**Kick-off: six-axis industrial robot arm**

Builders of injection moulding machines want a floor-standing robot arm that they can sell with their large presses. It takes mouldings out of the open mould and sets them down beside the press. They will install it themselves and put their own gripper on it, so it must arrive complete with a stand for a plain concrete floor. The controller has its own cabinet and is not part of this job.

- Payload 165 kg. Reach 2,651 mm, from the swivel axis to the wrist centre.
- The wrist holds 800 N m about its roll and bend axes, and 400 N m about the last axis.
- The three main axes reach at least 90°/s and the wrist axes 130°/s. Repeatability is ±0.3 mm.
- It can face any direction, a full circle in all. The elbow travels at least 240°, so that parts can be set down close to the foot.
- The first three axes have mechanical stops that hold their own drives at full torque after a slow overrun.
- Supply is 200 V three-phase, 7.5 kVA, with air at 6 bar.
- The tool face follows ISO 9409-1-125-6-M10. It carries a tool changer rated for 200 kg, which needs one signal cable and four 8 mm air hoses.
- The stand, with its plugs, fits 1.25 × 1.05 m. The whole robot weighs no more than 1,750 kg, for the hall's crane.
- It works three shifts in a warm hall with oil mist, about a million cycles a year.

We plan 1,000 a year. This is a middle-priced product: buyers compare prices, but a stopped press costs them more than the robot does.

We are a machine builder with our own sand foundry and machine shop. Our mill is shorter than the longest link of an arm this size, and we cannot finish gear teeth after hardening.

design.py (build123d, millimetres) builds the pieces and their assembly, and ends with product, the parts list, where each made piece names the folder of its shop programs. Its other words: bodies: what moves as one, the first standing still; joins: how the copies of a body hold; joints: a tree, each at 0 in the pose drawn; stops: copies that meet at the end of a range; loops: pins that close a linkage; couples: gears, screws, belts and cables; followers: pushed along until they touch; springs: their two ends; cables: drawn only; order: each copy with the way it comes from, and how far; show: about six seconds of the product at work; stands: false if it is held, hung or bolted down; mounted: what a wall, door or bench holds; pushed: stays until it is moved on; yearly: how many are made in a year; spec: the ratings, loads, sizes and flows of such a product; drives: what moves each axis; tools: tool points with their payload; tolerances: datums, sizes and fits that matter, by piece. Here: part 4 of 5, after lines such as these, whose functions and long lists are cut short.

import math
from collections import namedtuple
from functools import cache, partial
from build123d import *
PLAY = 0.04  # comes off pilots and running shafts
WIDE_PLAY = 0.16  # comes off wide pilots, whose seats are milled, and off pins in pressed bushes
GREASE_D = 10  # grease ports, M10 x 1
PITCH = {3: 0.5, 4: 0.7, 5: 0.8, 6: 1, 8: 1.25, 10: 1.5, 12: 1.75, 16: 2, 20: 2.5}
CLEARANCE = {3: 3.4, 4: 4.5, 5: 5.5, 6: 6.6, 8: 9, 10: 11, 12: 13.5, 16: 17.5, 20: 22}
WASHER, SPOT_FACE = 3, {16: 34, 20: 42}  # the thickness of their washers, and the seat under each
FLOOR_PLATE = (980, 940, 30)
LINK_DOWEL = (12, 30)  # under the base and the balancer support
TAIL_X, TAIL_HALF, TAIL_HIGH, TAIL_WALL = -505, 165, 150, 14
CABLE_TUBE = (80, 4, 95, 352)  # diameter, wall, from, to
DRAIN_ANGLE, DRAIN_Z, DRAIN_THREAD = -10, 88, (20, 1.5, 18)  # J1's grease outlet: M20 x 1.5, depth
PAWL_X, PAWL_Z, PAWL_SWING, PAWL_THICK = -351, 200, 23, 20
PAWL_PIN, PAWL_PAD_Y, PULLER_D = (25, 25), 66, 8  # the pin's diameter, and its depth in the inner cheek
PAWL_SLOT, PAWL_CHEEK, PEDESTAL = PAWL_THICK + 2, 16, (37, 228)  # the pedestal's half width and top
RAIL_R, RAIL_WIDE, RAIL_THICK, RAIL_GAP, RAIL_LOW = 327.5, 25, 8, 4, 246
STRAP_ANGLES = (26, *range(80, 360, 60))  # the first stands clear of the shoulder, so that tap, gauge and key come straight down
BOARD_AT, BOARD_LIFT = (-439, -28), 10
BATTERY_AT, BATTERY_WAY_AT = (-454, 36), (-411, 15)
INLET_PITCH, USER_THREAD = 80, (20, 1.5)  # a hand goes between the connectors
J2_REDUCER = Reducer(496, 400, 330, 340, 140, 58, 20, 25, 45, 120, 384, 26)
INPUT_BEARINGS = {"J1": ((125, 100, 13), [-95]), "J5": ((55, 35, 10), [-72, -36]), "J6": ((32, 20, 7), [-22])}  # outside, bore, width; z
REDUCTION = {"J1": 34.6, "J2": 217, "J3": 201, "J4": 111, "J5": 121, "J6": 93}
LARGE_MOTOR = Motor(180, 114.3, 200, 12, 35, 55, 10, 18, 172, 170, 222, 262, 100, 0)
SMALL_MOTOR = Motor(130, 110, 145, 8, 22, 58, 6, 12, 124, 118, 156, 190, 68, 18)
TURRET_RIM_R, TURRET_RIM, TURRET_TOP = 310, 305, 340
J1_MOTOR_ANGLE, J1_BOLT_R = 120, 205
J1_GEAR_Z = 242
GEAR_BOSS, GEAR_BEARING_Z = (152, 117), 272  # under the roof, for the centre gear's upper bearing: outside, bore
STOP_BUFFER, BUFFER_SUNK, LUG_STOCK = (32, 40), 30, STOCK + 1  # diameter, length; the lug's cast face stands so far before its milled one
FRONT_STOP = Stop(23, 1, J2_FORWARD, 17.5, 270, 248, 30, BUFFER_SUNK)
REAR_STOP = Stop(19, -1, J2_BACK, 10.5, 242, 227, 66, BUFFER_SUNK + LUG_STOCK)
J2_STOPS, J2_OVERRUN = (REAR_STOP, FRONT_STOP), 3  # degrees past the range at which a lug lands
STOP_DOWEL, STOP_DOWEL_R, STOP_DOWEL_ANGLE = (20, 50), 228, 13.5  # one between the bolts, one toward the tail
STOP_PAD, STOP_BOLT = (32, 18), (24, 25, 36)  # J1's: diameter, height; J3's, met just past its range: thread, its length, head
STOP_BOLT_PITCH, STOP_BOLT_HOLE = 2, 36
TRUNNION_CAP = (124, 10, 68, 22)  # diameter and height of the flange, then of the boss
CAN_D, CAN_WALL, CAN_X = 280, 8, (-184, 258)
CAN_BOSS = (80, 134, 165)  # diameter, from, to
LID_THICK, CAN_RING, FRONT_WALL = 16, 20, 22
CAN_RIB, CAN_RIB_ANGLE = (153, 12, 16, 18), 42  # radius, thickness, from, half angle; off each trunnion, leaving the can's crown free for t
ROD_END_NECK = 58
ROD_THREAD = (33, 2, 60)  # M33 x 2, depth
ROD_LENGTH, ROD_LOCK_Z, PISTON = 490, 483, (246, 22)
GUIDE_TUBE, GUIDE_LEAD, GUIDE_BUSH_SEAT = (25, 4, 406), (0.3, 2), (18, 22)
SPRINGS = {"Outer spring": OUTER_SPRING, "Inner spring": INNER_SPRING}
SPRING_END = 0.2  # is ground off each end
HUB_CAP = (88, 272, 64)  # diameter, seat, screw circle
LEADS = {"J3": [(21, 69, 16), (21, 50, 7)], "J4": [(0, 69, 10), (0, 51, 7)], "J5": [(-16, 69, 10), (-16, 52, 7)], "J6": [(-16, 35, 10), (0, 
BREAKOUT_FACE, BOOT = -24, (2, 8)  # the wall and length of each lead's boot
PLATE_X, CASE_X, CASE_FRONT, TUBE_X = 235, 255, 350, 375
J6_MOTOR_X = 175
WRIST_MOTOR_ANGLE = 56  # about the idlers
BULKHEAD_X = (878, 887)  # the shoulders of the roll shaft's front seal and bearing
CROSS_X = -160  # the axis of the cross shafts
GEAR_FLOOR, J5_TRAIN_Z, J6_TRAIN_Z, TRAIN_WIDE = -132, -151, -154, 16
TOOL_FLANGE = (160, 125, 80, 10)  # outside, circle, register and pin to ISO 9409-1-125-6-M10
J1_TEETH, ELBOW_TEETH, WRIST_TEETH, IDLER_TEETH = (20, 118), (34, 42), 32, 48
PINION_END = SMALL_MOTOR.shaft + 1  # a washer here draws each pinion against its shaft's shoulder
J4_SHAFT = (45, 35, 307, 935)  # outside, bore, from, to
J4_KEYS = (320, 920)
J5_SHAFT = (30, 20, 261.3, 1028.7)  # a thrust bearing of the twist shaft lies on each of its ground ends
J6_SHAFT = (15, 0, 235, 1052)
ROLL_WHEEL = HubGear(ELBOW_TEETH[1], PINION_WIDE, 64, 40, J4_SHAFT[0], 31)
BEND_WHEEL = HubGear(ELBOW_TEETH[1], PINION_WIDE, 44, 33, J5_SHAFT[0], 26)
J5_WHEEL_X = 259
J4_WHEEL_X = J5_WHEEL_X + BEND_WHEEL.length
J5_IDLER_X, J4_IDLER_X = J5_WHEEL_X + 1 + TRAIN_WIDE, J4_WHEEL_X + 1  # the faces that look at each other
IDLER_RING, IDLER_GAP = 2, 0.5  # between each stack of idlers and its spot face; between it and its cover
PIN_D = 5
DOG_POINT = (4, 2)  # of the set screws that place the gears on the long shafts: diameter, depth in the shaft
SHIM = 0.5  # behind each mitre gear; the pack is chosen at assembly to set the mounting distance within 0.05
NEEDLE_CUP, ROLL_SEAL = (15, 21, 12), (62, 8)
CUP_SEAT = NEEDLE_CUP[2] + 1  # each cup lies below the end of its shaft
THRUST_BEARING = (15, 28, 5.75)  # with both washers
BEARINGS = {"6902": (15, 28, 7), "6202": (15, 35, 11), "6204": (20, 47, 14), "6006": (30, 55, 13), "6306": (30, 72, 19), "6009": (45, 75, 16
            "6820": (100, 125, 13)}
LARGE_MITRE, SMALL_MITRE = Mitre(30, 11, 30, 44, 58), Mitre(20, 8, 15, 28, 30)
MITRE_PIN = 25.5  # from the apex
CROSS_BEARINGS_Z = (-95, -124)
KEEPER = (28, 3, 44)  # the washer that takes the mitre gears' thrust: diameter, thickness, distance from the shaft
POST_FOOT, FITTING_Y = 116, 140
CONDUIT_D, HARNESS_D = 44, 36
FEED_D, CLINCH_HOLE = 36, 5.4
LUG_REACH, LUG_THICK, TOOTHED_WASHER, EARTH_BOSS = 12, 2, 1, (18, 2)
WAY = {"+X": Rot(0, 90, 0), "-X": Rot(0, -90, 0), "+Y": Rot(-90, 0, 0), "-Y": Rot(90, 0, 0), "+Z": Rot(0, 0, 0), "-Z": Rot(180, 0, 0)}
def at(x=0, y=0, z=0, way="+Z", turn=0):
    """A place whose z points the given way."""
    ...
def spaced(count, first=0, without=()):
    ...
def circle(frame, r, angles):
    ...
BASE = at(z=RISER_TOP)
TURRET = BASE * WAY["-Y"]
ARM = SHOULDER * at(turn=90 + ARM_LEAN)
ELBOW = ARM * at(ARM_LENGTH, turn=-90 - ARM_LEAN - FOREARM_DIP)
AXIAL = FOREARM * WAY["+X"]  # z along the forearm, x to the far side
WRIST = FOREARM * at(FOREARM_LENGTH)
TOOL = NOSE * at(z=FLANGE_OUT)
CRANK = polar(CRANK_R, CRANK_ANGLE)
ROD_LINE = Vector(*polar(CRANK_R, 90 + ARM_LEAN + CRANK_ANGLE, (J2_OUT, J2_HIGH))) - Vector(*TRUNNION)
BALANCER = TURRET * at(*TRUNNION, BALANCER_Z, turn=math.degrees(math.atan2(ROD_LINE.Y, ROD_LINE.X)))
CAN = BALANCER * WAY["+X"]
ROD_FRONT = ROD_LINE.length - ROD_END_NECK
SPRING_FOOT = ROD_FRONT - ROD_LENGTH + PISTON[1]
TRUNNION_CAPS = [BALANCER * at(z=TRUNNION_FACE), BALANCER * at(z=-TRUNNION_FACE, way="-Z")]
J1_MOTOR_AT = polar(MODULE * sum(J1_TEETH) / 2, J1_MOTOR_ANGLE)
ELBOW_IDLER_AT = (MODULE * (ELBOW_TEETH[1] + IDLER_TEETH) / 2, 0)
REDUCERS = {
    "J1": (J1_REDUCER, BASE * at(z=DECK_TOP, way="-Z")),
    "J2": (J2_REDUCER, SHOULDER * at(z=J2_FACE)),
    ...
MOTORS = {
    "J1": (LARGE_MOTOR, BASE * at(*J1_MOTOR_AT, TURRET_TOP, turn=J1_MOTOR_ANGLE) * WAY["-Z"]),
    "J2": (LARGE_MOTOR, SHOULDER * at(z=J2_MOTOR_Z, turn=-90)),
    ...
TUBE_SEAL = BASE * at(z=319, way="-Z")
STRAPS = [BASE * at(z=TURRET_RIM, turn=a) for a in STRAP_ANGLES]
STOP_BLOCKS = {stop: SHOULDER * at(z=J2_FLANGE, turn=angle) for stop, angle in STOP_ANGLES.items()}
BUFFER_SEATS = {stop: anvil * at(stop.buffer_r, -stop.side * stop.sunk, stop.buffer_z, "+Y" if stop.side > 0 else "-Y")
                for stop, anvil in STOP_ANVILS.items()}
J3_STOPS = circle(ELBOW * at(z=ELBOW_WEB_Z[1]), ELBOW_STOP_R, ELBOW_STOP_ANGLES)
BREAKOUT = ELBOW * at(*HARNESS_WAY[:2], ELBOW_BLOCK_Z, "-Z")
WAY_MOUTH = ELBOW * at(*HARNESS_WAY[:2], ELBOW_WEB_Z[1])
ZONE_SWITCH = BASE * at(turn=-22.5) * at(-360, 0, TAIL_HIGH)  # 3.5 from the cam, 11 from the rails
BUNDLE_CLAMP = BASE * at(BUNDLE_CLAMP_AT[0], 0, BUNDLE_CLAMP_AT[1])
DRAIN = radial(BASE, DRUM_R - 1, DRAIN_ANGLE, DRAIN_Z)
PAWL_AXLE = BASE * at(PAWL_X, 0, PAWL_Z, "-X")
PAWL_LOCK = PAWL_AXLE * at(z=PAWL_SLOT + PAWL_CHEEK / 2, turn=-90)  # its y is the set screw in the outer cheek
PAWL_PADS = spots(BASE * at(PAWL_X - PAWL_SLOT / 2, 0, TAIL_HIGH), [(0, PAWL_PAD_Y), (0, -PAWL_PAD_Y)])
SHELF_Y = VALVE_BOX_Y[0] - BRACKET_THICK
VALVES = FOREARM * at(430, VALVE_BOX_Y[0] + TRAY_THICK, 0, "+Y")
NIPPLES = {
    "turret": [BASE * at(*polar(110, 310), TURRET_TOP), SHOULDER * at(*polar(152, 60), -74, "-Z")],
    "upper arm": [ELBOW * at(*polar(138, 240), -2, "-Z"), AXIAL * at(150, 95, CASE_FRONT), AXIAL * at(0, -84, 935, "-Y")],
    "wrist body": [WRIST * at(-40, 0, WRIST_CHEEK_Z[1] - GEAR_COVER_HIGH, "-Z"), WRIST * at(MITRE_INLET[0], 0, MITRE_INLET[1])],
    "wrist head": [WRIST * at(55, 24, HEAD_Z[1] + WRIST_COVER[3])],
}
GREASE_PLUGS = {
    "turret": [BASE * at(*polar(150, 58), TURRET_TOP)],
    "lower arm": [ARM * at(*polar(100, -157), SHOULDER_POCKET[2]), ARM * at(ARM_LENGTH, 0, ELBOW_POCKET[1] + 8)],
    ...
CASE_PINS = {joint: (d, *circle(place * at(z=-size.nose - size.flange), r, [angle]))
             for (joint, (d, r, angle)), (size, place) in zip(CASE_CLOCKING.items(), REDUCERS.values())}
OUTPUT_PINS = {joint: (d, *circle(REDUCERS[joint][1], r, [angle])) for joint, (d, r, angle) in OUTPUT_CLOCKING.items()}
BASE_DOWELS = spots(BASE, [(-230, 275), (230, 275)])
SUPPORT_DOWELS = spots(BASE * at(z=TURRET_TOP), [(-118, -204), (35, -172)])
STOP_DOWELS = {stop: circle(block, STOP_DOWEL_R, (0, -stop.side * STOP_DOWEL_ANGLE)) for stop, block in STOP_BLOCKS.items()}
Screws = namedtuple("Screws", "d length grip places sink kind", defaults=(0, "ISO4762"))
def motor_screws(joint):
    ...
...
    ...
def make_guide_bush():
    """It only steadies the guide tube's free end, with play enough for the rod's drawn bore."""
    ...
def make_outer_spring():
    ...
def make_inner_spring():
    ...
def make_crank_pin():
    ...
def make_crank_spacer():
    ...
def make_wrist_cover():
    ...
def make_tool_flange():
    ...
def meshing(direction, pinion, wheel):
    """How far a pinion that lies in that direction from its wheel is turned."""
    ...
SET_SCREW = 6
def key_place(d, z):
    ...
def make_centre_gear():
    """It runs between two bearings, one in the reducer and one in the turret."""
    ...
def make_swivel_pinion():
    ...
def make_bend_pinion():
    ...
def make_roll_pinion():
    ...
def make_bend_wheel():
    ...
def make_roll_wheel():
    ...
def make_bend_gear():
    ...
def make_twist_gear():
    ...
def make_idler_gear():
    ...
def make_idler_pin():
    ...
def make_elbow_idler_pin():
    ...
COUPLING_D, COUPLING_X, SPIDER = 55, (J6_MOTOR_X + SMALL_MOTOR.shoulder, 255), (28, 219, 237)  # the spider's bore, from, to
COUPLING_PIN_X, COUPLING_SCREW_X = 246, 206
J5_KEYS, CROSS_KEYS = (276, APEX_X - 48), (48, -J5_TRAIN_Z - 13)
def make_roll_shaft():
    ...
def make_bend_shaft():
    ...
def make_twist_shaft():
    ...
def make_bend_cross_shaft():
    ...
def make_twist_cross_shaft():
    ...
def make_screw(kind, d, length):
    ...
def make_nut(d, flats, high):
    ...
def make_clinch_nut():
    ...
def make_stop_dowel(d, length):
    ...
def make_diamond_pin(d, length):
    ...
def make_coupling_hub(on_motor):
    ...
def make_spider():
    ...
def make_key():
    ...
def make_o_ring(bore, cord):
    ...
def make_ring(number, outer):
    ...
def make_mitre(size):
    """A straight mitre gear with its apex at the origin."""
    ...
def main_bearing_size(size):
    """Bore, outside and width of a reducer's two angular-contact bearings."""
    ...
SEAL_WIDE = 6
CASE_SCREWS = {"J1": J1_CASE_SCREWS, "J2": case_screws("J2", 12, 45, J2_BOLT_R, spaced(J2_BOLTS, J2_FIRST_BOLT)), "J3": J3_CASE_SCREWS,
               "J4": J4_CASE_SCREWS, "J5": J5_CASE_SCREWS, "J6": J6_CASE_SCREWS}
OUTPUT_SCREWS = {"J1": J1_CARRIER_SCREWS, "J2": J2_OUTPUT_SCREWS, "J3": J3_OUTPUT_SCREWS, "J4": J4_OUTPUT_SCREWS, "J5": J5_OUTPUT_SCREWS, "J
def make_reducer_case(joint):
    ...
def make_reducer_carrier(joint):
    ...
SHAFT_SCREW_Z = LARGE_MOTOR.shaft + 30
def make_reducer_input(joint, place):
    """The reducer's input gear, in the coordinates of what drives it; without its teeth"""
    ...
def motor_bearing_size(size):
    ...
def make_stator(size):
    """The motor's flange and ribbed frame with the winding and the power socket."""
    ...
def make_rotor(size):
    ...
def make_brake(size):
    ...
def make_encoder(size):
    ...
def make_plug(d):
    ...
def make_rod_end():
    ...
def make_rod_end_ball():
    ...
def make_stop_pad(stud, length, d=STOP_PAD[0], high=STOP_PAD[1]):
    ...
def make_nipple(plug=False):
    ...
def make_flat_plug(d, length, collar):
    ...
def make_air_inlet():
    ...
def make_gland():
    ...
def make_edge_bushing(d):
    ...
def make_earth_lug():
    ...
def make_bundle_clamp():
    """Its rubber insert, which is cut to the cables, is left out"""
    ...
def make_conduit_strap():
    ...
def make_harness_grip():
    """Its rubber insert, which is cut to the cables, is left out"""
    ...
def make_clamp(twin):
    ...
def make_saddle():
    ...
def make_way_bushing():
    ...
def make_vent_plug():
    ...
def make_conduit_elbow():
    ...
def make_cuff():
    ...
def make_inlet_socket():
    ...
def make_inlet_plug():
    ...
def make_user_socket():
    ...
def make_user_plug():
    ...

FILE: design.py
def make_battery():
    with BuildPart() as pack:
        pad(centred(54, 38, 6), 0, 20, edge=5)
        pad(centred(76, 16, 3), 0, 2)
        clearance(BATTERY_SCREWS, BASE * at(*BATTERY_AT, TAIL_HIGH))
    return pack.part


def make_board_post():
    with BuildPart() as post:
        pad(polygon(5.5, 6), 0, BOARD_LIFT)
        rod(3, -6, 0)
        hole(3, 3, BOARD_LIFT)
    return post.part


def make_zone_switch():
    with BuildPart() as switch:
        pad(oblong(-24, 0, -16, 16, 3), 0, 6)
        pad(centred(18, 40, 3), 0, RAIL_TOP - TAIL_HIGH + 4, edge=2)
        clearance(ZONE_SWITCH_SCREWS, ZONE_SWITCH)
    return switch.part


def make_breakout():
    with BuildPart() as block:
        pad(oblong(BREAKOUT_FACE, 14, -27.5, 36, 4), 0, 84, edge=3)
        for y, z, d in sum(LEADS.values(), []):
            boss(d + 2 * BOOT[0], -1, BOOT[1], at(BREAKOUT_FACE, y, z, "-X"), edge=1)
        pad(outline([(-54, -28, 8), (15, -28, 4), (15, 55, 4), (-16, 55, 8)]), 0, 6)
        rod(HARNESS_D - 2, -8, 0)
        clearance(BREAKOUT_SCREWS, BREAKOUT)
    return block.part


def make_valves():
    with BuildPart() as terminal:
        pad(centred(170, 110, 4), 0, 8)
        pad(centred(126, 110, 3), 8, 36)
        for x in range(-50, 51, 20):
            pad(centred(18, 96, 2), 36, 78 if x > 20 else 42, at(x))  # two valves, four blanking plates
        clearance(VALVE_SCREWS, VALVES)
    return terminal.part


CHANGER_R, CHANGER_HIGH = 75, 46
HOSE_D, AIR_WAY_D, HOSE_PORTS = 8, 5, [at(x, -122, 13, "-Y") for x in (-21, -7, 7, 21)]


def make_changer():
    with BuildPart() as master:
        stepped(-6, [(TOOL_FLANGE[2] - PLAY, 0), (2 * CHANGER_R, CHANGER_HIGH)], edge=1.5)
        pad(oblong(-34, 34, 70, 106, 4), 0, CHANGER_HIGH)
        pad(oblong(-34, 34, -CHANGER_R - 1, -60), 0, CHANGER_HIGH)
        clearance(CHANGER_SCREWS, TOOL)
        pad(belt([(TOOL_FLANGE[1] / 2 + s, 0, (TOOL_FLANGE[3] + PLAY) / 2) for s in (-1, 1)]), 0, 12, mode=CUT)  # slot for the flange's dowel
        hole(13, CHANGER_R - 6, CHANGER_R, [at(turn=a) * at(z=24, way="+X") for a in (-46, 0, 46, 134, 167, 180, 193, 226)])  # air ports
        hole(12, 26, 34, [at(0, 90, z, "-X") for z in (13, 33)])
        hole(AIR_WAY_D, -100, 0, HOSE_PORTS[::3])  # to the lock's piston
    return master.part


def make_changer_lock():
    with BuildPart() as lock:
        stepped(CHANGER_HIGH, [(64, CHANGER_HIGH + 18)], edge=3)
        for place in circle(at(z=CHANGER_HIGH + 9), 29, spaced(6, 30)):
            add(place * Solid.make_sphere(6))
    return lock.part


def make_changer_module():
    with BuildPart() as module:
        pad(oblong(-30, 30, -122, -CHANGER_R - 1, 3), 2, 52, edge=2)
        rod(28, 122, 150, at(z=40, way="-Y"))
        rod(HOSE_D + 4, 0, 16, HOSE_PORTS, bore=HOSE_D)
        hole(AIR_WAY_D, -50, 0, HOSE_PORTS[::3])
        hole(AIR_WAY_D, -36, 0, HOSE_PORTS[1:3])
        hole(AIR_WAY_D + 1, -4, 40, [port * at(z=-32, way="+Y") for port in HOSE_PORTS[1:3]])  # on to the tool's side
    return module.part


def make_changer_plug():
    with BuildPart() as plug:
        rod(16, 106, 148, at(z=24, way="+Y"))
        rod(14, -18, 24, at(y=140))
    return plug.part


# ================================================================ the pieces
BLUE, NAVY, BLACK, GREY = "#0f62bd paint", "#17498f paint", "#1b1c1e paint", "#6f6d66 paint"
IRON, ALLOY, MILD, STRONG = "ductile iron", "aluminium A356", "mild steel S235", "structural steel S355"
GEAR_STEEL, SHAFT_STEEL, BRONZE = "alloy steel 42CrMo4", "hardened shaft steel", "phosphor bronze"
PIECES, MAKERS = {}, {}


def made(material, finish, *makers):
    for maker in makers:
        folder = maker.__name__.removeprefix("make_")
        name = folder.replace("_", " ").capitalize()
        PIECES[name], MAKERS[name] = {"folder": folder, "material": material, "finish": finish}, maker


def bought(name, text, maker, *sizes, **more):
    PIECES[name], MAKERS[name] = {"bought": text, **more}, partial(maker, *sizes)
    return name


def point(place, *offset):
    return [round(v, 4) for v in (place * at(*offset)).position]


def heading(place, *way):
    return [round(v, 7) for v in ((place * at(*(way or (0, 0, 1)))).position - place.position).normalized()]


def thread(d, pitch, place, z0, z1, male=False):
    return {"male": male, "d": d, "pitch": pitch, "from": point(place, 0, 0, z0), "to": point(place, 0, 0, z1)}


def threads(screws, frame):
    return [thread(screws.d, PITCH[screws.d], within(frame, p), -screws.grip, -screws.length - 2) for p in screws.places]


made(IRON, BLUE, make_base, make_turret, make_balancer_support, make_lower_arm, make_elbow_housing, make_wrist_body)
made(ALLOY, BLUE, make_motor_plate, make_gear_case, make_forearm_tube, make_wrist_head, make_wrist_gear_cover, make_battery_box)
made("aluminium 6061-T6", BLUE, make_wrist_cover)
made(MILD, NAVY, make_floor_plate, make_riser_wall, make_riser_top)
made(MILD, BLUE, make_hub_cap, make_can_rib)
made(MILD, BLACK, make_tail_cover, make_connector_plate, make_turret_plate, make_lower_clamp_plate, make_upper_clamp_plate)
made(STRONG, BLACK, make_elbow_bracket)
made("steel DC01", "#2a2826 paint", make_valve_hood, make_valve_tray)
made(MILD, "zinc steel", make_cam_rail, make_rail_strap, make_rail_post, make_zone_cam)
made(STRONG, "zinc steel", make_guide_foot, make_guide_eye)
made(GEAR_STEEL, "zinc steel", make_guide_rod)
made(MILD, GREY, make_valve_shelf)
made("galvanised steel DX51D", "zinc steel", make_loop_tray)
made(STRONG, BLUE, make_can_tube, make_can_lid, make_can_ring, make_can_boss, make_front_wall, make_stop_pawl, make_stop_block, make_rear_stop_block)
made(STRONG, "steel", make_crank_spacer, make_cable_tube, make_piston, make_guide_tube)
made(STRONG, "chrome", make_balancer_rod)
made("spring steel", "blackened steel", make_outer_spring, make_inner_spring)
made(BRONZE, "bronze", make_trunnion_bush, make_guide_ring, make_piston_bush, make_guide_bush)
made(GEAR_STEEL, BLUE, make_trunnion_pin, make_crank_pin)
made(GEAR_STEEL, "steel", make_centre_gear, make_swivel_pinion, make_roll_pinion, make_bend_pinion, make_roll_wheel, make_bend_wheel, make_bend_gear,
     make_twist_gear, make_idler_gear, make_idler_pin, make_elbow_idler_pin, make_pawl_pin, make_bend_cross_shaft)
made(SHAFT_STEEL, "steel", make_roll_shaft, make_bend_shaft)
made("bearing steel 100Cr6", "steel", make_twist_shaft, make_twist_cross_shaft)  # needles run on them
made("steel C45", "steel", make_tool_flange)
made("FR4", "green plastic", make_battery_board)
PIECES["Balancer rod"]["threads"] = [thread(*ROD_THREAD[:2], HERE, ROD_LENGTH, ROD_LENGTH - 54)]

STEEL = {"material": "steel", "finish": "steel"}
PLASTIC = {"material": "PA6", "finish": "black plastic"}
RUBBER = {"material": "rubber NBR", "finish": "black rubber"}
ROD_END = "rod end with PTFE-lined spherical plain bearing 35, M33 x 2"
INLET = "modular heavy-duty connector, size 16 B, keyed, with two end levers, four clip-in modules, 500 V, 40 A a power contact (100 A for 3 s)"
CHANGER = "pneumatic tool changer, master side, 200 kg, with lock sensor, and module for signals and four 8 mm hoses"
USER_CONNECTOR = "circular connector M23, 19 poles, 63 V 8 A, screw-locked, with bulkhead thread M20 x 1.5"
bought("Washer M20", "ISO7089 M20", sleeve, 37, 21, WASHER, 0)
bought("Washer M16", "ISO7089 M16", sleeve, 30, 17, WASHER, 0)
bought("Nut M8", "ISO4032 M8", make_nut, 8, 13, 6.8)
bought("Rail spacer", "spacer 8.4 x 16 x 4", sleeve, 16, 8.4, RAIL_GAP, 0, **STEEL)
bought("Shelf post", f"spacer tube 9 x 25 x {SHELF_Y - POST_FOOT}", sleeve, 25, 9, SHELF_Y - POST_FOOT, 0, material="aluminium", finish=GREY)
bought("Key", "parallel key DIN 6885-3 A 8 x 5 x 18", make_key, **STEEL)
bought("Needle bearing", "drawn-cup needle bearing HK 1512", sleeve, NEEDLE_CUP[1], NEEDLE_CUP[0] + PLAY, NEEDLE_CUP[2], 0, grams=11, **STEEL)
bought("Thrust bearing", "needle thrust bearing AXK 1528 with raceway washers LS 1528 and AS 1528", sleeve, THRUST_BEARING[1], THRUST_BEARING[0] + 0.1,
       THRUST_BEARING[2], 0, grams=16, **STEEL)  # the thick washer lies on the hollow shaft
bought("Thrust shim", "shim pack 15 x 28, 0.1 to 1", sleeve, THRUST_BEARING[1], THRUST_BEARING[0] + 0.1, SHIM, 0, **STEEL)
# Half way along the bend shaft, this bush keeps the twist shaft from whirling
bought("Steady bush", "oil-filled sintered bronze bush 15 x 20 x 20", sleeve, J5_SHAFT[1] - PLAY, J6_SHAFT[0] + 2 * PLAY, 20, material="bronze", finish="bronze")
bought("Keeper washer", "washer ISO 7094 M8, 9 x 28 x 3", sleeve, KEEPER[0], CLEARANCE[8], KEEPER[1], 0, **STEEL)
bought("Large mitre gear", "hardened mitre gear, module 2, 30 teeth, bore 30", make_mitre, LARGE_MITRE,
       threads=[thread(SET_SCREW, 1, at(z=LARGE_MITRE.back - 9, way="+Y"), LARGE_MITRE.hub_d / 2, LARGE_MITRE.bore / 2)], **STEEL)
bought("Small mitre gear", "hardened mitre gear, module 2, 20 teeth, bore 15", make_mitre, SMALL_MITRE, **STEEL)
bought("Small shim", "shim pack DIN 988 15 x 21, 0.1 to 1", sleeve, 21, J6_SHAFT[0] + 0.1, SHIM, 0, **STEEL)
bought("Large shim", "shim pack 30 x 37, 0.1 to 1", sleeve, 37, J5_SHAFT[0] + 0.1, SHIM, 0, **STEEL)
MITRE_SPACER = -CROSS_BEARINGS_Z[0] - BEARINGS["6306"][2] - LARGE_MITRE.back - SHIM
bought("Mitre spacer", f"ground spacer 30 x 38 x {MITRE_SPACER}", sleeve, 38, J5_SHAFT[0] + 0.1, MITRE_SPACER, **STEEL)
COUPLING = "backlash-free jaw coupling, size 24, 60 N m, bores 22 and 15"
bought("Coupling motor hub", COUPLING, make_coupling_hub, True,
       threads=[thread(SET_SCREW, 1, at(z=COUPLING_SCREW_X, way="+Y"), COUPLING_D / 2, SMALL_MOTOR.shaft_d / 2)], **STEEL)
bought("Coupling shaft hub", COUPLING, make_coupling_hub, False, **STEEL)
bought("Coupling spider", COUPLING, make_spider, material="TPU", finish="red plastic")
bought("Dog point screw", "set screw with dog point ISO 4028 M6 x 10, thread lock", make_screw, "ISO4028", SET_SCREW, 10,
       threads=[thread(SET_SCREW, 1, HERE, 0, -7, True)], **STEEL)
bought("Anchor bolt", f"bonded concrete anchor bolt M20 x {ANCHORS.length}, class 8.8, hexagon head", make_screw, ANCHORS.kind, ANCHORS.d, ANCHORS.grip,
       hosted=True, material="steel", finish="zinc steel")
bought("Cable tube seal", "lip seal 80 x 100 x 10", sleeve, 100, CABLE_TUBE[0], 10, **RUBBER)
bought("Roll shaft seal", "lip seal 45 x 62 x 8", sleeve, ROLL_SEAL[0], J4_SHAFT[0], ROLL_SEAL[1], **RUBBER)
bought("Rod end", ROD_END, make_rod_end, threads=[thread(*ROD_THREAD[:2], WAY["-X"], ROD_END_NECK, ROD_END_NECK + 48, True)], **STEEL)
bought("Rod end ball", ROD_END, make_rod_end_ball, **STEEL)
bought("Stop pad", "polyurethane buffer 32 x 18 with M8 stud", make_stop_pad, 8, 10, material="TPU", finish="black rubber", threads=[thread(8, 1.25, HERE, 0, -10, True)])
bought("Stop buffer", "polyurethane buffer {} x {}, 95 Shore A, with M8 stud".format(*STOP_BUFFER), make_stop_pad, 8, 10, *STOP_BUFFER,
       material="TPU", finish="#0f62bd plastic", threads=[thread(8, 1.25, HERE, 0, -10, True)])
bought("Stop dowel", "hardened and ground locating pin {} x {}, shank m6, head e7, 60 HRC".format(*STOP_DOWEL), make_stop_dowel, *STOP_DOWEL, **STEEL)
bought("Stop bolt", "stop bolt M24 x 2 x 25, class 10.9, with polyurethane-sleeved head 36 x 18", make_stop_pad, *STOP_BOLT, material="steel", finish="black rubber",
       threads=[thread(STOP_BOLT[0], STOP_BOLT_PITCH, HERE, 0, -STOP_BOLT[1], True)])
bought("Grease nipple", "grease nipple DIN 71412 M10 x 1", make_nipple, threads=[thread(GREASE_D, 1, HERE, 0, -7, True)], **STEEL)
bought("Grease plug", "screw plug M10 x 1", make_nipple, True, threads=[thread(GREASE_D, 1, HERE, 0, -7, True)], **STEEL)
bought("Drain plug", "screw plug DIN 908 M20 x 1.5, with thread sealant", make_flat_plug, DRAIN_THREAD[0], 14, 4,
       threads=[thread(*DRAIN_THREAD[:2], HERE, 0, -14, True)], material="steel", finish="blackened steel")
bought("Eye plug", "blanking screw M16 for an eye bolt's thread", make_flat_plug, LIFTING_EYE.d, 12, 3,
       threads=[thread(LIFTING_EYE.d, PITCH[LIFTING_EYE.d], HERE, 0, -12, True)], material="steel", finish="zinc steel")
bought("Air inlet", "bulkhead air fitting M12 x 1, 10 bar", make_air_inlet, material="brass", finish="brass", threads=[thread(12, 1, HERE, 0, -16, True)])
bought("Air inlet nut", "ISO4035 M12x1", make_nut, 12, 18, 6)
bought("Clinch nut", "CLINCH M4", make_clinch_nut)
bought("Edge bushing", "push-in cable bushing for a 36 hole", make_edge_bushing, FEED_D, **PLASTIC)
bought("Tube bushing", "push-in cable bushing for a 72 bore", make_edge_bushing, CABLE_TUBE[0] - 2 * CABLE_TUBE[1], **PLASTIC)
bought("Bundle clamp", "split cable clamp 58 with rubber insert, on a tapped foot", make_bundle_clamp, material="aluminium", finish="aluminium",
       threads=threads(BUNDLE_CLAMP_SCREWS, BUNDLE_CLAMP))
bought("Conduit strap", "stainless cable tie 8 x 300", make_conduit_strap, flexible=True, material="stainless steel", finish="steel")
bought("Toothed washer", "serrated lock washer DIN 6798 A 6.4", sleeve, 11, 6.4, TOOTHED_WASHER, 0, material="steel", finish="zinc steel")
bought("Earth lug", "upright crimp ring lug M6, 6 mm2", make_earth_lug, material="copper", finish="zinc steel")
bought("Harness grip", "split cable grip 76 with rubber insert, on two feet", make_harness_grip, **PLASTIC)
bought("Gland", "GLAND M16", make_gland)
bought("Gland nut", "ISO4035 M16x1.5", make_nut, 16, 24, 8)
bought("Conduit clamp", "conduit holder 44", make_clamp, False, **PLASTIC)
bought("Twin clamp", "conduit holder 44 and 36", make_clamp, True, **PLASTIC)
bought("Harness saddle", "split saddle clamp 36", make_saddle, **PLASTIC)
bought("Harness bushing", "split bell-mouth cable bushing for a 46 hole", make_way_bushing, **RUBBER)
bought("Vent plug", "push-in breather plug for a 17 bore", make_vent_plug, **RUBBER)
bought("Conduit elbow", "flanged conduit elbow 44", make_conduit_elbow, **PLASTIC)
bought("Conduit cuff", "conduit holder 44", make_cuff, material="PA6", finish="#d9d2ae plastic")
bought("Inlet socket", INLET, make_inlet_socket, material="aluminium", finish="#8d8d88 paint", grams=260)
bought("Inlet plug", INLET, make_inlet_plug, material="aluminium", finish="#8d8d88 paint", grams=320)
bought("User socket", USER_CONNECTOR, make_user_socket, material="brass", finish=BLACK, grams=60, threads=[thread(*USER_THREAD, HERE, 0, -16, True)])
bought("User plug", USER_CONNECTOR, make_user_plug, material="brass", finish=BLACK, grams=110)
bought("User socket nut", "ISO4035 M20x1.5", make_nut, USER_THREAD[0], 30, 10)
bought("Encoder battery", "lithium primary battery pack 3.6 V 4 Ah, with fuse and plug", make_battery, grams=55, **PLASTIC)
bought("Board post", "hexagon spacer M3 x 10, male and female", make_board_post, material="brass", finish="brass",
       threads=[thread(3, 0.5, HERE, 0, -6, True), thread(3, 0.5, HERE, BOARD_LIFT, 3)])
bought("Zone switch", "inductive zone switch 24 V 0.2 A, 8 mm range", make_zone_switch, grams=220, **PLASTIC)
bought("Harness breakout", "moulded harness junction with eight moulded-in leads in boots, 500 V, 40 A a power core (100 A for 3 s)", make_breakout, grams=300, **PLASTIC)
bought("Valve terminal", "valve terminal, two 5/2 double-solenoid valves 24 V 1 W, with inputs and push-in outlets", make_valves,
       material="aluminium", finish="aluminium", grams=1900)
bought("Changer master", CHANGER, make_changer, material="aluminium", finish="#d99a1c paint", grams=2600)
bought("Changer lock", CHANGER, make_changer_lock, grams=450, **STEEL)
bought("Changer module", CHANGER, make_changer_module, grams=250, **PLASTIC)
bought("Changer plug", CHANGER, make_changer_plug, material="PA6", finish="#f0b810 plastic", grams=30)

# ================================================================ where each copy sits, in the order of assembly
PLACES, BODIES, JOINS = {}, {}, []
BASE_BODY, TURRET_BODY, ARM_BODY, UPPER_ARM, WRIST_BODY, HEAD_BODY = "base", "turret", "lower arm", "upper arm", "wrist body", "wrist head"
BACK = WAY["-Z"]
BELOW = BASE * BACK

REAR = AXIAL * BACK
FAR = WRIST * BACK


def fit(piece, body, *places):
    """Adds copies of a piece to a body, and gives their names."""
    there = PLACES.setdefault(piece, [])
    names = [f"{piece}-{len(there) + k + 1}" for k in range(len(places))]
    there += places
    BODIES.setdefault(body, []).extend(names)
    return names


def put(names, side, travel):
    """A step: the copies come in against the z of that place."""
    return [{"put": names, "from": heading(side), "travel": travel}]


def mount(piece, body, place, travel=60, side=None, join=None, to=()):
    names = fit(piece, body, place)
    JOINS.extend([names[0], other, join] for other in ([to] if isinstance(to, str) else to))
    return put(names, side or place, travel)


def last(piece):
    return f"{piece}-{len(PLACES[piece])}"


def each(piece, body, places, travel=30):
    """Steps for small parts that go in along their own axes."""
    sides = {}
    for name, place in zip(fit(piece, body, *places), places):
        sides.setdefault(tuple(heading(place)), []).append(name)
    return [{"put": names, "from": list(side), "travel": travel} for side, names in sides.items()]


def group(name, steps, side, travel):
    return [{"group": name, "steps": steps}, *put(["@" + name], side, travel)]


SCREW_FINISHES = {"Painted": (BLUE, [J2_OUTPUT_SCREWS, HUB_CAP_SCREWS, TRUNNION_SCREWS, WRIST_COVER_SCREWS, TUBE_SCREWS, STOP_BLOCK_SCREWS]),
                  "Plated": ("zinc steel", [J2_CASE_SCREWS, J2_CASE_BOLT, FOOT_SCREWS, SPARE_SCREWS, EARTH_SCREWS])}


def screw_in(screws, body, which=slice(None), locked=False):
    """Thread lock goes on locked screws (on rotors, through plastics, into grease) and on those too short to keep their preload."""
    size = f"M{screws.d}x{screws.length}"
    title = {"ISO4762": "Cap screw", "ISO4017": "Bolt", "ISO7380": "Button screw", "ISO4026": "Set screw"}[screws.kind]
    look = {}
    for word, (finish, sets) in SCREW_FINISHES.items():
        if any(screws is other for other in sets):
            title, look = f"{word} {title.lower()}", {"finish": finish}
    lock = ", thread lock" * (locked or screws.grip <= screws.d and screws is not EARTH_SCREWS)
    piece = bought(f"{title} {size}{lock}", f"{screws.kind} {size}", make_screw, screws.kind, screws.d, screws.length, **look)
    return each(piece, body, screws.places[which], screws.length + screws.sink + 5)


def set_screw(body, hub, bore, z, way_in=0):
    return screw_in(Screws(SET_SCREW, 8, 0, [hub * at(0, bore / 2 + 8, z, "+Y")], way_in, "ISO4026"), body)


def dowel(d, length, body, place, into, side=None):
    piece = bought(f"Dowel {d}x{length}", f"ISO2338 {d}x{length}", sleeve, d, 0, length, d / 10)
    return mount(piece, body, place, length + 12, side, "press", into)


def diamond_pin(d, length, body, place, into, side=None):
    piece = bought(f"Diamond pin {d}x{length}", f"hardened diamond locating pin {d} x {length}", make_diamond_pin, d, length, **STEEL)
    return mount(piece, body, place, length + 12, side, "press", into)


def dowel_pair(d, length, body, places, into):
    """A round pin, and a diamond pin that is relieved toward it."""
    toward = within(places[1], places[0]).position
    turn = math.degrees(math.atan2(toward.Y, toward.X))
    return dowel(d, length, body, places[0], into) + diamond_pin(d, length, body, places[1] * at(turn=turn), into)


def link_dowels(body, places, into):
    return dowel_pair(*LINK_DOWEL, body, [place * at(z=-LINK_DOWEL[1] / 2) for place in places], into)


def clock(joint, body, link=None):
    """The pin in a link that clocks a reducer's case, or without a link the pin in the reducer's output."""
    d, place = (CASE_PINS if link else OUTPUT_PINS)[joint]
    return diamond_pin(d, 2 * d, body, place * at(z=-d), link or f"{joint} reducer carrier-1")


def cross_pin(body, hub, z, shaft, length=26):
    piece = bought(f"Spring pin {PIN_D}x{length}", f"heavy-duty coiled spring pin ISO 8748 {PIN_D} x {length}", sleeve, PIN_D + PLAY, 2.5, length, 0.4, **STEEL)
    return mount(piece, body, hub * at(0, -length / 2, z, "+Y"), length + 12, join="press", to=shaft)


def dog_screw(body, hub, bore, z, way_in=0):
    return mount("Dog point screw", body, hub * at(0, bore / 2 - DOG_POINT[1] + 10, z, "+Y"), 15 + way_in)


def key(body, shaft, d, z):
    return mount("Key", body, shaft * key_place(d, z), 8)


def ball_bearing(number, place, shaft_body, shaft, housing_body, housing, side, travel, on_shaft="press"):
    """Sealed bearings, pressed in with retaining compound; where no housing is named, the outer ring floats in its seat."""
    text = f"BEARING {number}" if number in ("6202", "6204", "6902") else "deep-groove ball bearing {}, {} x {} x {}".format(number, *BEARINGS[number])
    inner = fit(bought(f"Bearing {number} inner ring", text, make_ring, number, False, **STEEL), shaft_body, place)
    outer = fit(bought(f"Bearing {number} outer ring", text, make_ring, number, True, **STEEL), housing_body, place)
    JOINS.extend([ring[0], seat, how] for ring, seat, how in ((inner, shaft, on_shaft), (outer, housing, "press")) if seat)
    return put(inner + outer, side, travel)


def reducer(joint, case_body, carrier_body, input_body, input_place, kilograms):
    """The copies of one bought reducer: case, carrier, input gear, main bearings, lip seal and O-ring."""
    size, place = REDUCERS[joint]
    text = f"two-stage cycloidal reducer, ratio {REDUCTION[joint]}, seat {size.seat_d}, with main bearings and seals"
    bore, race, wide = main_bearing_size(size)
    tapped_case = joint == "J1"
    tapped_input = {"J1": threads(J1_GEAR_SCREWS, input_place), "J4": [thread(SET_SCREW, 1, at(z=J4_KEYS[1], way="+Y"), 30, J4_SHAFT[0] / 2)]}
    under = -size.nose - size.flange
    parts = [
        (bought(f"{joint} reducer case", text, make_reducer_case, joint, material="steel", finish="steel" if joint == "J6" else BLUE, grams=kilograms * 240,
                threads=threads(CASE_SCREWS[joint], place) * tapped_case), case_body, place),
        (bought(f"{joint} reducer carrier", text, make_reducer_carrier, joint, grams=kilograms * 590,
                threads=threads(OUTPUT_SCREWS[joint], place) * (not tapped_case), **STEEL), carrier_body, place),
        (bought(f"{joint} reducer input gear", text, make_reducer_input, joint, input_place, threads=tapped_input.get(joint, []), **STEEL),
         input_body, input_place),
        (bought(f"{joint} main bearing", text, sleeve, race, bore, wide, 0, **STEEL), case_body,
         place * at(z=-size.nose - SEAL_WIDE - wide), place * at(z=under - size.seat)),
        (bought(f"{joint} lip seal", text, sleeve, race, bore, SEAL_WIDE, 0, **RUBBER), case_body, place * at(z=-size.nose - SEAL_WIDE)),
        (bought(f"{joint} O-ring", text, make_o_ring, size.seat_d - 5.4, 3, **RUBBER), case_body, place * at(z=under - 7)),
    ]
    if joint in INPUT_BEARINGS:
        sizes, levels = INPUT_BEARINGS[joint]
        parts.append((bought(f"{joint} input bearing", text, sleeve, *sizes, 0, **STEEL), carrier_body, *(place * at(z=z) for z in levels)))
    return [name for part in parts for name in fit(*part)]


MOTOR_TEXTS = {LARGE_MOTOR: ("Large", 27, "AC servo motor 200 V 4.4 kW at 1500 rpm, wound for 4000 rpm, 28.4 N m rated, 71 N m peak, "
                                          "with 24 V brake 43 N m, shaft seal and absolute encoder"),
               SMALL_MOTOR: ("Small", 10, "AC servo motor 200 V 1.3 kW at 1500 rpm, wound for 4000 rpm, 8.3 N m rated, 23 N m peak, "
                                          "with 24 V brake 12 N m, shaft seal and absolute encoder")}
MOTOR_PARTS = {}


def sockets(joint):
    """Where the power plug and the encoder plug sit on a motor."""
    size, place = MOTORS[joint]
    return place * at(size.flats / 2 + 17, 0, -size.stator, "-Z"), place * at(45, 0, -size.encoder, "-Z")


def motor(joint, body, rotor_body, rotor_place):
    size, place = MOTORS[joint]
    title, kilograms, text = MOTOR_TEXTS[size]
    shell = {"material": "aluminium", "finish": BLACK}
    end = [thread(8, 1.25, HERE, size.shaft, size.shaft - 20)]
    power, signal = sockets(joint)
    parts = [
        (bought(f"{title} motor stator", text, make_stator, size, grams=kilograms * 600, **shell), body, place),
        (bought(f"{title} motor rotor", text, make_rotor, size, grams=kilograms * 240, threads=end, **STEEL), rotor_body, rotor_place),
        (bought(f"{title} motor brake", text, make_brake, size, grams=kilograms * 110, **shell), body, place),
        (bought(f"{title} motor encoder", text, make_encoder, size, grams=300, **shell), body, place),
        (bought(f"{title} motor bearing", text, sleeve, *(motor_bearing_size(size)[k] for k in (1, 0, 2)), 0, **STEEL), body,
         place * at(z=-size.flange), place * at(z=2 - size.stator - size.flange)),
        (bought(f"{title} motor power plug", text, make_plug, 36 if size is LARGE_MOTOR else 30, grams=60, **shell), body, power),
        (bought(f"{title} motor encoder plug", text, make_plug, 20, grams=30, **shell), body, signal),
    ]
    names = MOTOR_PARTS[joint] = [name for part in parts for name in fit(*part)]
    return put(names, place * BACK, 110)


def shaft_screw(joint):
    return screw_in(Screws(8, 45, 30, [MOTORS[joint][1] * at(z=SHAFT_SCREW_Z)], 80), f"{joint} rotor", locked=True)


def greasing(body):
    return each("Grease nipple", body, NIPPLES.get(body, [])) + each("Grease plug", body, GREASE_PLUGS.get(body, []))


def washers(screws):
    return each(f"Washer M{screws.d}", BASE_BODY, [place * at(z=-WASHER) for place in screws.places])


def stand():
    steps = mount("Floor plate", BASE_BODY, HERE)
    for turn in (0, 180):
        steps += mount("Riser wall", BASE_BODY, at(z=FLOOR_PLATE[2], turn=turn), 100, join="weld", to="Floor plate-1")  # MAG fillets
    steps += mount("Riser top", BASE_BODY, BASE, join="weld", to=["Riser wall-1", "Riser wall-2"])
    steps += washers(ANCHORS) + each("Anchor bolt", BASE_BODY, ANCHORS.places, ANCHORS.length + 10) + link_dowels(BASE_BODY, BASE_DOWELS, "Riser top-1")
    base = mount("Base", BASE_BODY, BASE) + mount("Loop tray", BASE_BODY, TRAY_UNDERSIDE, 20, BELOW) + screw_in(LOOP_TRAY_SCREWS, BASE_BODY)
    steps += group("base and tray", base, BASE, 60)
    return steps + [step for bolts in (FOOT_BOLTS, FOOT_SCREWS) for step in washers(bolts) + screw_in(bolts, BASE_BODY)]


def swivel_stop():
    steps = each("Stop pad", BASE_BODY, PAWL_PADS) + mount("Stop pawl", "stop pawl", PAWL_AXLE * at(z=(PAWL_SLOT - PAWL_THICK) / 2, turn=PAWL_SWING), 80, BASE)
    return steps + mount("Pawl pin", BASE_BODY, PAWL_AXLE, 70) + set_screw(BASE_BODY, PAWL_LOCK, PAWL_PIN[0] - WIDE_PLAY, 0, 10)


def swivel():
    gear = BASE * at(z=J1_GEAR_Z)
    rotor = BASE * at(*J1_MOTOR_AT, TURRET_TOP, turn=meshing(J1_MOTOR_ANGLE, *J1_TEETH)) * BACK
    (d, under), (_, over) = OUTPUT_PINS["J1"], CASE_PINS["J1"]
    tube = mount("Cable tube", BASE_BODY, BASE, join="press", to="Base-1")
    tube += mount("Tube bushing", BASE_BODY, BASE * at(z=CABLE_TUBE[2], way="-Z"), 12, join="press", to="Cable tube-1")
    steps = group("cable tube", tube, BASE, 160) + diamond_pin(d, 2 * d, BASE_BODY, under * at(z=-d), "Base-1", BASE)
    steps += put(reducer("J1", TURRET_BODY, BASE_BODY, "J1 centre gear", gear, 80), BASE, 260) + screw_in(J1_CARRIER_SCREWS, BASE_BODY, locked=True)
    steps += diamond_pin(d, 2 * d, TURRET_BODY, over * at(z=-d), "J1 reducer case-1", BASE) + mount("Drain plug", BASE_BODY, DRAIN, 20)
    steps += mount("Centre gear", "J1 centre gear", gear, 130) + screw_in(J1_GEAR_SCREWS, "J1 centre gear", locked=True)
    # The tooth load stands still in the turret, so the upper bearing is tight on the gear only, and the turret slides down over it
    steps += ball_bearing("6820", BASE * at(z=GEAR_BEARING_Z), "J1 centre gear", "Centre gear-1", TURRET_BODY, None, BASE, 100)
    turret = mount("Turret", TURRET_BODY, TURRET) + mount("Cable tube seal", TURRET_BODY, TUBE_SEAL, 120, join="press", to="Turret-1")
    for k, strap in enumerate(STRAPS):
        turret += mount("Rail strap", TURRET_BODY, strap, 30) + screw_in(STRAP_SCREWS, TURRET_BODY, slice(2 * k, 2 * k + 2))
        turret += screw_in(RAIL_SCREWS, TURRET_BODY, slice(k, k + 1), locked=True)
    for k in (2, 1, 0):
        level = BASE * at(z=RAIL_LOW + k * (RAIL_THICK + RAIL_GAP))
        above = circle(level * at(z=RAIL_THICK), RAIL_R, STRAP_ANGLES)
        if k == 1:
            turret += mount("Zone cam", TURRET_BODY, above.pop(1), 80, BELOW)
        turret += put(fit("Rail post" if k == 2 else "Rail spacer", TURRET_BODY, *above), BELOW, 80) + mount("Cam rail", TURRET_BODY, level, 80, BELOW)
    turret += each("Nut M8", TURRET_BODY, [p * at(z=-RAIL_SCREWS.grip) * BACK for p in RAIL_SCREWS.places])
    steps += group("turret", turret, BASE, 160) + screw_in(J1_CASE_SCREWS, TURRET_BODY)
    steps += mount("Harness grip", TURRET_BODY, BASE, 30) + screw_in(HARNESS_GRIP_SCREWS, TURRET_BODY, locked=True)
    drive = motor("J1", TURRET_BODY, "J1 rotor", rotor) + mount("Swivel pinion", "J1 rotor", rotor) + shaft_screw("J1")
    return steps + group("J1 drive", drive, BASE, 110) + screw_in(motor_screws("J1"), TURRET_BODY) + greasing(TURRET_BODY)


def axial_drive(joint, body, output_body, case_screw_set, kilograms):
    """A reducer and, behind it on the same axis, its motor."""
    place, rotor = MOTORS[joint][1], f"{joint} rotor"
    return (put(reducer(joint, body, output_body, rotor, place, kilograms), place, 130) + screw_in(case_screw_set, body)
            + motor(joint, body, rotor, place) + screw_in(motor_screws(joint), body) + shaft_screw(joint) + clock(joint, output_body))


STOP_PIECES = {"Rear stop block": REAR_STOP, "Stop block": FRONT_STOP}


def shoulder():
    steps = clock("J2", TURRET_BODY, "Turret-1") + axial_drive("J2", TURRET_BODY, ARM_BODY, J2_CASE_SCREWS, 88) + screw_in(J2_CASE_BOLT, TURRET_BODY)
    steps += each("Eye plug", TURRET_BODY, LIFTING_EYE.places)
    for block, stop in STOP_PIECES.items():
        for pin in STOP_DOWELS[stop]:  # each is driven through the flange, down to the turret's face
            steps += mount("Stop dowel", TURRET_BODY, pin * at(z=-J2_REDUCER.flange), join="press", to="J2 reducer case-1")
        steps += mount(block, TURRET_BODY, STOP_BLOCKS[stop])
    steps += screw_in(STOP_BLOCK_SCREWS, TURRET_BODY) + each("Stop buffer", TURRET_BODY, [STOP_BLOCKS[stop] * BUFFER_SEATS[stop] for stop in J2_STOPS])
    steps += mount("Lower arm", ARM_BODY, ARM) + screw_in(J2_OUTPUT_SCREWS, ARM_BODY)
    return steps + mount("Hub cap", ARM_BODY, ARM * at(z=HUB_CAP[1])) + screw_in(HUB_CAP_SCREWS, ARM_BODY) + greasing(ARM_BODY)


def balancer():
    can, slider, tube = "balancer can", "balancer rod", "Can tube-1"
    piston, front = CAN * at(z=ROD_FRONT - ROD_LENGTH), CAN * at(z=CAN_X[1] + CAN_RING)
    guide, eye, crank = CAN * at(z=CAN_X[0] - LID_THICK), BALANCER * at(ROD_LINE.length), ARM * at(*CRANK)
    steps = mount("Can lid", can, CAN * at(z=CAN_X[0])) + mount("Can tube", can, CAN, join="weld", to="Can lid-1")  # MAG fillets
    steps += mount("Can ring", can, CAN * at(z=CAN_X[1]), join="weld", to=tube)
    for seat in CAN_SEATS:
        steps += mount("Can boss", can, CAN * seat.floor, join="weld", to=tube)
    for turn in (side + way * CAN_RIB_ANGLE for side in (0, 180) for way in (-1, 1)):
        rib = CAN * at(z=CAN_RIB[2], turn=turn)
        steps += mount("Can rib", can, rib, 100, rib * WAY["+X"], "weld", tube)
    for k, seat in enumerate(CAN_SEATS):
        steps += mount("Trunnion bush", can, CAN * seat.floor * at(z=CAN_BOSS[2] - CAN_BOSS[1]), join="press", to=f"Can boss-{k + 1}")
    steps += mount("Guide tube", can, guide, 490, join="press", to="Can lid-1") + mount("Vent plug", can, guide * BACK, 20, join="press", to="Guide tube-1")
    steps += group("piston and rod", mount("Piston", slider, piston) + mount("Balancer rod", slider, piston, join="weld", to="Piston-1")
                   + mount("Piston bush", slider, piston * BACK, join="press", to="Piston-1"), CAN, 380)
    steps += mount("Guide bush", can, guide * at(z=GUIDE_TUBE[2]), 240, join="press", to="Guide tube-1")
    for name, spring in SPRINGS.items():
        steps += mount(name, can, CAN * at(z=SPRING_FOOT - spring.sunk - SPRING_END), 490)
    steps += group("front wall", mount("Front wall", can, front) + mount("Guide ring", can, front * at(z=FRONT_WALL), join="press", to="Front wall-1"), CAN, 160)
    steps += screw_in(FRONT_WALL_SCREWS, can) + put(fit("Rod end", slider, eye) + fit("Rod end ball", ARM_BODY, eye), CAN, 60)
    steps += set_screw(slider, piston, ROD_THREAD[0], ROD_LOCK_Z) + screw_in(JACK_PLUGS, can)
    steps = mount("Crank spacer", ARM_BODY, crank, 140) + group("balancer", steps, CAN * BACK, 600)
    support = link_dowels(TURRET_BODY, SUPPORT_DOWELS, "Turret-1") + mount("Balancer support", TURRET_BODY, TURRET, 40, BASE)
    steps = support + screw_in(SUPPORT_SCREWS, TURRET_BODY) + steps
    steps += each("Trunnion pin", TURRET_BODY, TRUNNION_CAPS, 80) + screw_in(TRUNNION_SCREWS, TURRET_BODY)
    steps += each("Grease nipple", TURRET_BODY, [cap * at(z=TRUNNION_CAP[3]) for cap in TRUNNION_CAPS])
    return steps + mount("Crank pin", ARM_BODY, crank, 170, join="press", to="Rod end ball-1") + screw_in(CRANK_SCREWS, ARM_BODY)


def elbow():
    steps = mount("Elbow housing", UPPER_ARM, ELBOW) + clock("J3", UPPER_ARM, "Elbow housing-1")
    steps += axial_drive("J3", UPPER_ARM, ARM_BODY, J3_CASE_SCREWS, 52) + each("Stop bolt", UPPER_ARM, J3_STOPS)
    steps += mount("Harness breakout", UPPER_ARM, BREAKOUT, 100) + screw_in(BREAKOUT_SCREWS, UPPER_ARM)
    steps += mount("Harness bushing", UPPER_ARM, WAY_MOUTH, 30, join="press", to="Elbow housing-1")
    steps += dowel_pair(10, 50, UPPER_ARM, CASE_DOWELS, "Elbow housing-1")
    return group("elbow", steps, ELBOW * BACK, 80) + screw_in(J3_OUTPUT_SCREWS, ARM_BODY)


def motor_plate():
    rotor = "J6 rotor"
    drive = motor("J6", UPPER_ARM, rotor, AXIAL * at(z=J6_MOTOR_X)) + put(fit("Coupling motor hub", rotor, AXIAL) + fit("Coupling spider", rotor, AXIAL), AXIAL, 50)
    drive += set_screw(rotor, AXIAL, SMALL_MOTOR.shaft_d, COUPLING_SCREW_X, 10)
    steps = mount("Motor plate", UPPER_ARM, AXIAL) + group("J6 drive", drive, REAR, 110) + screw_in(motor_screws("J6"), UPPER_ARM)
    return group("motor plate", steps, AXIAL, 320)


def wrist_motors():
    """Each pinion passes through its motor's seat, so that a motor is changed from behind."""
    steps = []
    for joint, side, pinion in (("J5", -1, "Bend pinion"), ("J4", 1, "Roll pinion")):
        body, rotor = f"{joint} rotor", MOTORS[joint][1] * at(turn=meshing(side * WRIST_MOTOR_ANGLE, ELBOW_TEETH[0], IDLER_TEETH))
        drive = motor(joint, UPPER_ARM, body, rotor) + mount(pinion, body, rotor) + mount("Keeper washer", body, rotor * at(z=PINION_END), 30)
        drive += screw_in(Screws(8, 20, KEEPER[1] + 1, [rotor * at(z=PINION_END + KEEPER[1])], 15), body, locked=True)
        steps += group(f"{joint} drive", drive, REAR, 100) + screw_in(motor_screws(joint), UPPER_ARM, locked=True)
    return steps


def idlers(pin, body, place, housing, gears):
    """Two gears on one pin, each on two ball bearings, with a ring between these and one outside. A gear lies on the anvil
    for its bearings, with a mandrel centring the ring. Their inner rings stand still under the load, and slide onto the pin
    with retaining compound. The pin is pressed in until the stack stands on the housing's spot face, which leaves a gap
    to the cover's milled face."""
    steps = mount(pin, body, place, join="press", to=housing)
    bore, _, wide = BEARINGS["6902"]

    def ring(seat, thick):
        return mount(bought(f"Idler ring {thick:g}", f"spacer ring 15 x 18 x {thick:g}", sleeve, 18, bore + 0.1, thick, 0, **STEEL), body, seat, 50)

    for gear_body, (seat, outside) in gears.items():
        gear = mount("Idler gear", gear_body, seat)
        inner, outer = (ball_bearing("6902", seat * at(z=z), body, last(pin), gear_body, last("Idler gear"), side, 50, "glue")
                        for z, side in ((0, seat * BACK), (TRAIN_WIDE - wide, seat)))
        gear += inner + ring(seat * at(z=wide), TRAIN_WIDE - 2 * wide) + outer
        steps += group(f"{gear_body} with bearings", gear, seat, 50) + ring(seat * at(z=TRAIN_WIDE), outside)
    return group(f"{body} idlers", steps, place * BACK, 90)

def forearm():
    """The lip seals go over the roll shaft on a thin fitting sleeve, which covers its key seats."""
    keyed, apex = AXIAL * at(turn=-90), WRIST * at(CROSS_X, way="-X")
    rolled = keyed * at(turn=4 * 360 / ROLL_WHEEL.teeth)  # its set screw looks past the idlers' boss
    roll, bend, twist = "J4 shaft", "J5 shaft", "J6 rotor"
    steps = mount("Gear case", UPPER_ARM, AXIAL) + mount("Roll shaft seal", UPPER_ARM, AXIAL * at(z=ROLL_SEAL_X), join="press", to="Gear case-1")
    steps += group("roll shaft", mount("Roll shaft", roll, rolled)
                   + ball_bearing("6009", AXIAL * at(z=J4_BEARING_X), roll, "Roll shaft-1", UPPER_ARM, "Gear case-1", REAR, 70), AXIAL, 90)
    steps += key(roll, rolled, J4_SHAFT[0], J4_KEYS[0])
    steps += mount("Roll wheel", roll, rolled * at(z=J4_WHEEL_X), 90, REAR) + dog_screw(roll, rolled * at(z=J4_WHEEL_X), J4_SHAFT[0], ROLL_WHEEL.screw_z, 90)
    bulkhead = AXIAL * at(z=BULKHEAD_X[1])
    tube = mount("Forearm tube", UPPER_ARM, AXIAL) + mount("Roll shaft seal", UPPER_ARM, bulkhead * at(z=-ROLL_SEAL[1] - 1), 140, join="press", to="Forearm tube-1")
    steps += group("tube", tube, AXIAL, 640) + [step for k in range(0, 12, 3) for step in screw_in(TUBE_SCREWS, UPPER_ARM, slice(k, k + 3))]
    steps += ball_bearing("6009", bulkhead, roll, "Roll shaft-1", UPPER_ARM, "Forearm tube-1", AXIAL, 130)
    seat = rolled * key_place(J4_SHAFT[0], J4_KEYS[1])
    steps += [{"put": fit("Key", roll, seat), "path": [[8 * v for v in heading(seat)], [110 * v for v in heading(AXIAL)]]}]
    unit = reducer("J4", UPPER_ARM, WRIST_BODY, roll, rolled, 7)
    steps += put([unit.pop(2)], AXIAL, 110) + dog_screw(roll, rolled, J4_SHAFT[0], J4_KEYS[1])
    steps += put(unit, AXIAL, 110) + screw_in(J4_CASE_SCREWS, UPPER_ARM)
    shaft = mount("Bend shaft", bend, keyed)
    shaft += mount("Steady bush", bend, AXIAL * at(z=sum(J5_SHAFT[2:]) / 2), 400, join="glue", to="Bend shaft-1")  # retaining compound
    for x, way in ((J5_SHAFT[2] + CUP_SEAT, "-Z"), (J5_SHAFT[3] - CUP_SEAT, "+Z")):
        shaft += mount("Needle bearing", bend, AXIAL * at(z=x, way=way), 20, join="press", to="Bend shaft-1")
    shaft += ball_bearing("6006", apex * at(z=LARGE_MITRE.back + SHIM), bend, "Bend shaft-1", WRIST_BODY, "J4 reducer carrier-1", AXIAL, 50)
    shaft += mount("Large shim", bend, apex * at(z=LARGE_MITRE.back), 40, AXIAL)
    shaft += key(bend, keyed, J5_SHAFT[0], J5_KEYS[1]) + mount("Large mitre gear", bend, apex * at(turn=-90), 40, AXIAL)
    shaft += dog_screw(bend, apex * at(turn=-90), J5_SHAFT[0], LARGE_MITRE.back - 9)
    steps += group("bend shaft", shaft, AXIAL, 800)
    steps += ball_bearing("6006", AXIAL * at(z=J4_WHEEL_X), bend, "Bend shaft-1", roll, "Roll wheel-1", REAR, 60) + key(bend, keyed, J5_SHAFT[0], J5_KEYS[0])
    steps += mount("Bend wheel", bend, keyed * at(z=J5_WHEEL_X), 50, REAR) + dog_screw(bend, keyed * at(z=J5_WHEEL_X), J5_SHAFT[0], BEND_WHEEL.screw_z, 90)
    shaft = mount("Twist shaft", twist, AXIAL) + mount("Thrust bearing", twist, apex * at(z=SMALL_MITRE.back + SHIM), 30, AXIAL)
    shaft += mount("Thrust shim", twist, apex * at(z=SMALL_MITRE.back), 30, AXIAL)
    shaft += mount("Small mitre gear", twist, apex, 30, AXIAL) + cross_pin(twist, apex, MITRE_PIN, "Twist shaft-1")
    steps += group("twist shaft", shaft, AXIAL, 830) + mount("Thrust bearing", twist, AXIAL * at(z=COUPLING_X[1] + SHIM), 40, REAR)
    steps += mount("Thrust shim", twist, AXIAL * at(z=COUPLING_X[1]), 40, REAR)
    steps += mount("Coupling shaft hub", twist, AXIAL, 40, REAR) + cross_pin(twist, AXIAL, COUPLING_PIN_X, "Twist shaft-1", 50)
    pin = AXIAL * at(*ELBOW_IDLER_AT)
    steps += idlers("Elbow idler pin", UPPER_ARM, pin, "Gear case-1",
                    {"J4 elbow idler": (pin * at(z=J4_IDLER_X), IDLER_RING),
                     "J5 elbow idler": (pin * at(z=J5_IDLER_X, way="-Z"), J5_IDLER_X - TRAIN_WIDE - CASE_X - IDLER_GAP)})
    return group("forearm", steps, AXIAL, 140) + screw_in(GEAR_CASE_SCREWS, UPPER_ARM) + screw_in(MOTOR_PLATE_SCREWS, UPPER_ARM) + greasing(UPPER_ARM)


def twist_cross_shaft(body, place, shim):
    steps = mount("Twist cross shaft", body, place) + mount("Small mitre gear", body, place, 30, WRIST)
    return steps + cross_pin(body, place, MITRE_PIN, last("Twist cross shaft")) + mount(shim, body, place * at(z=SMALL_MITRE.back), 180)
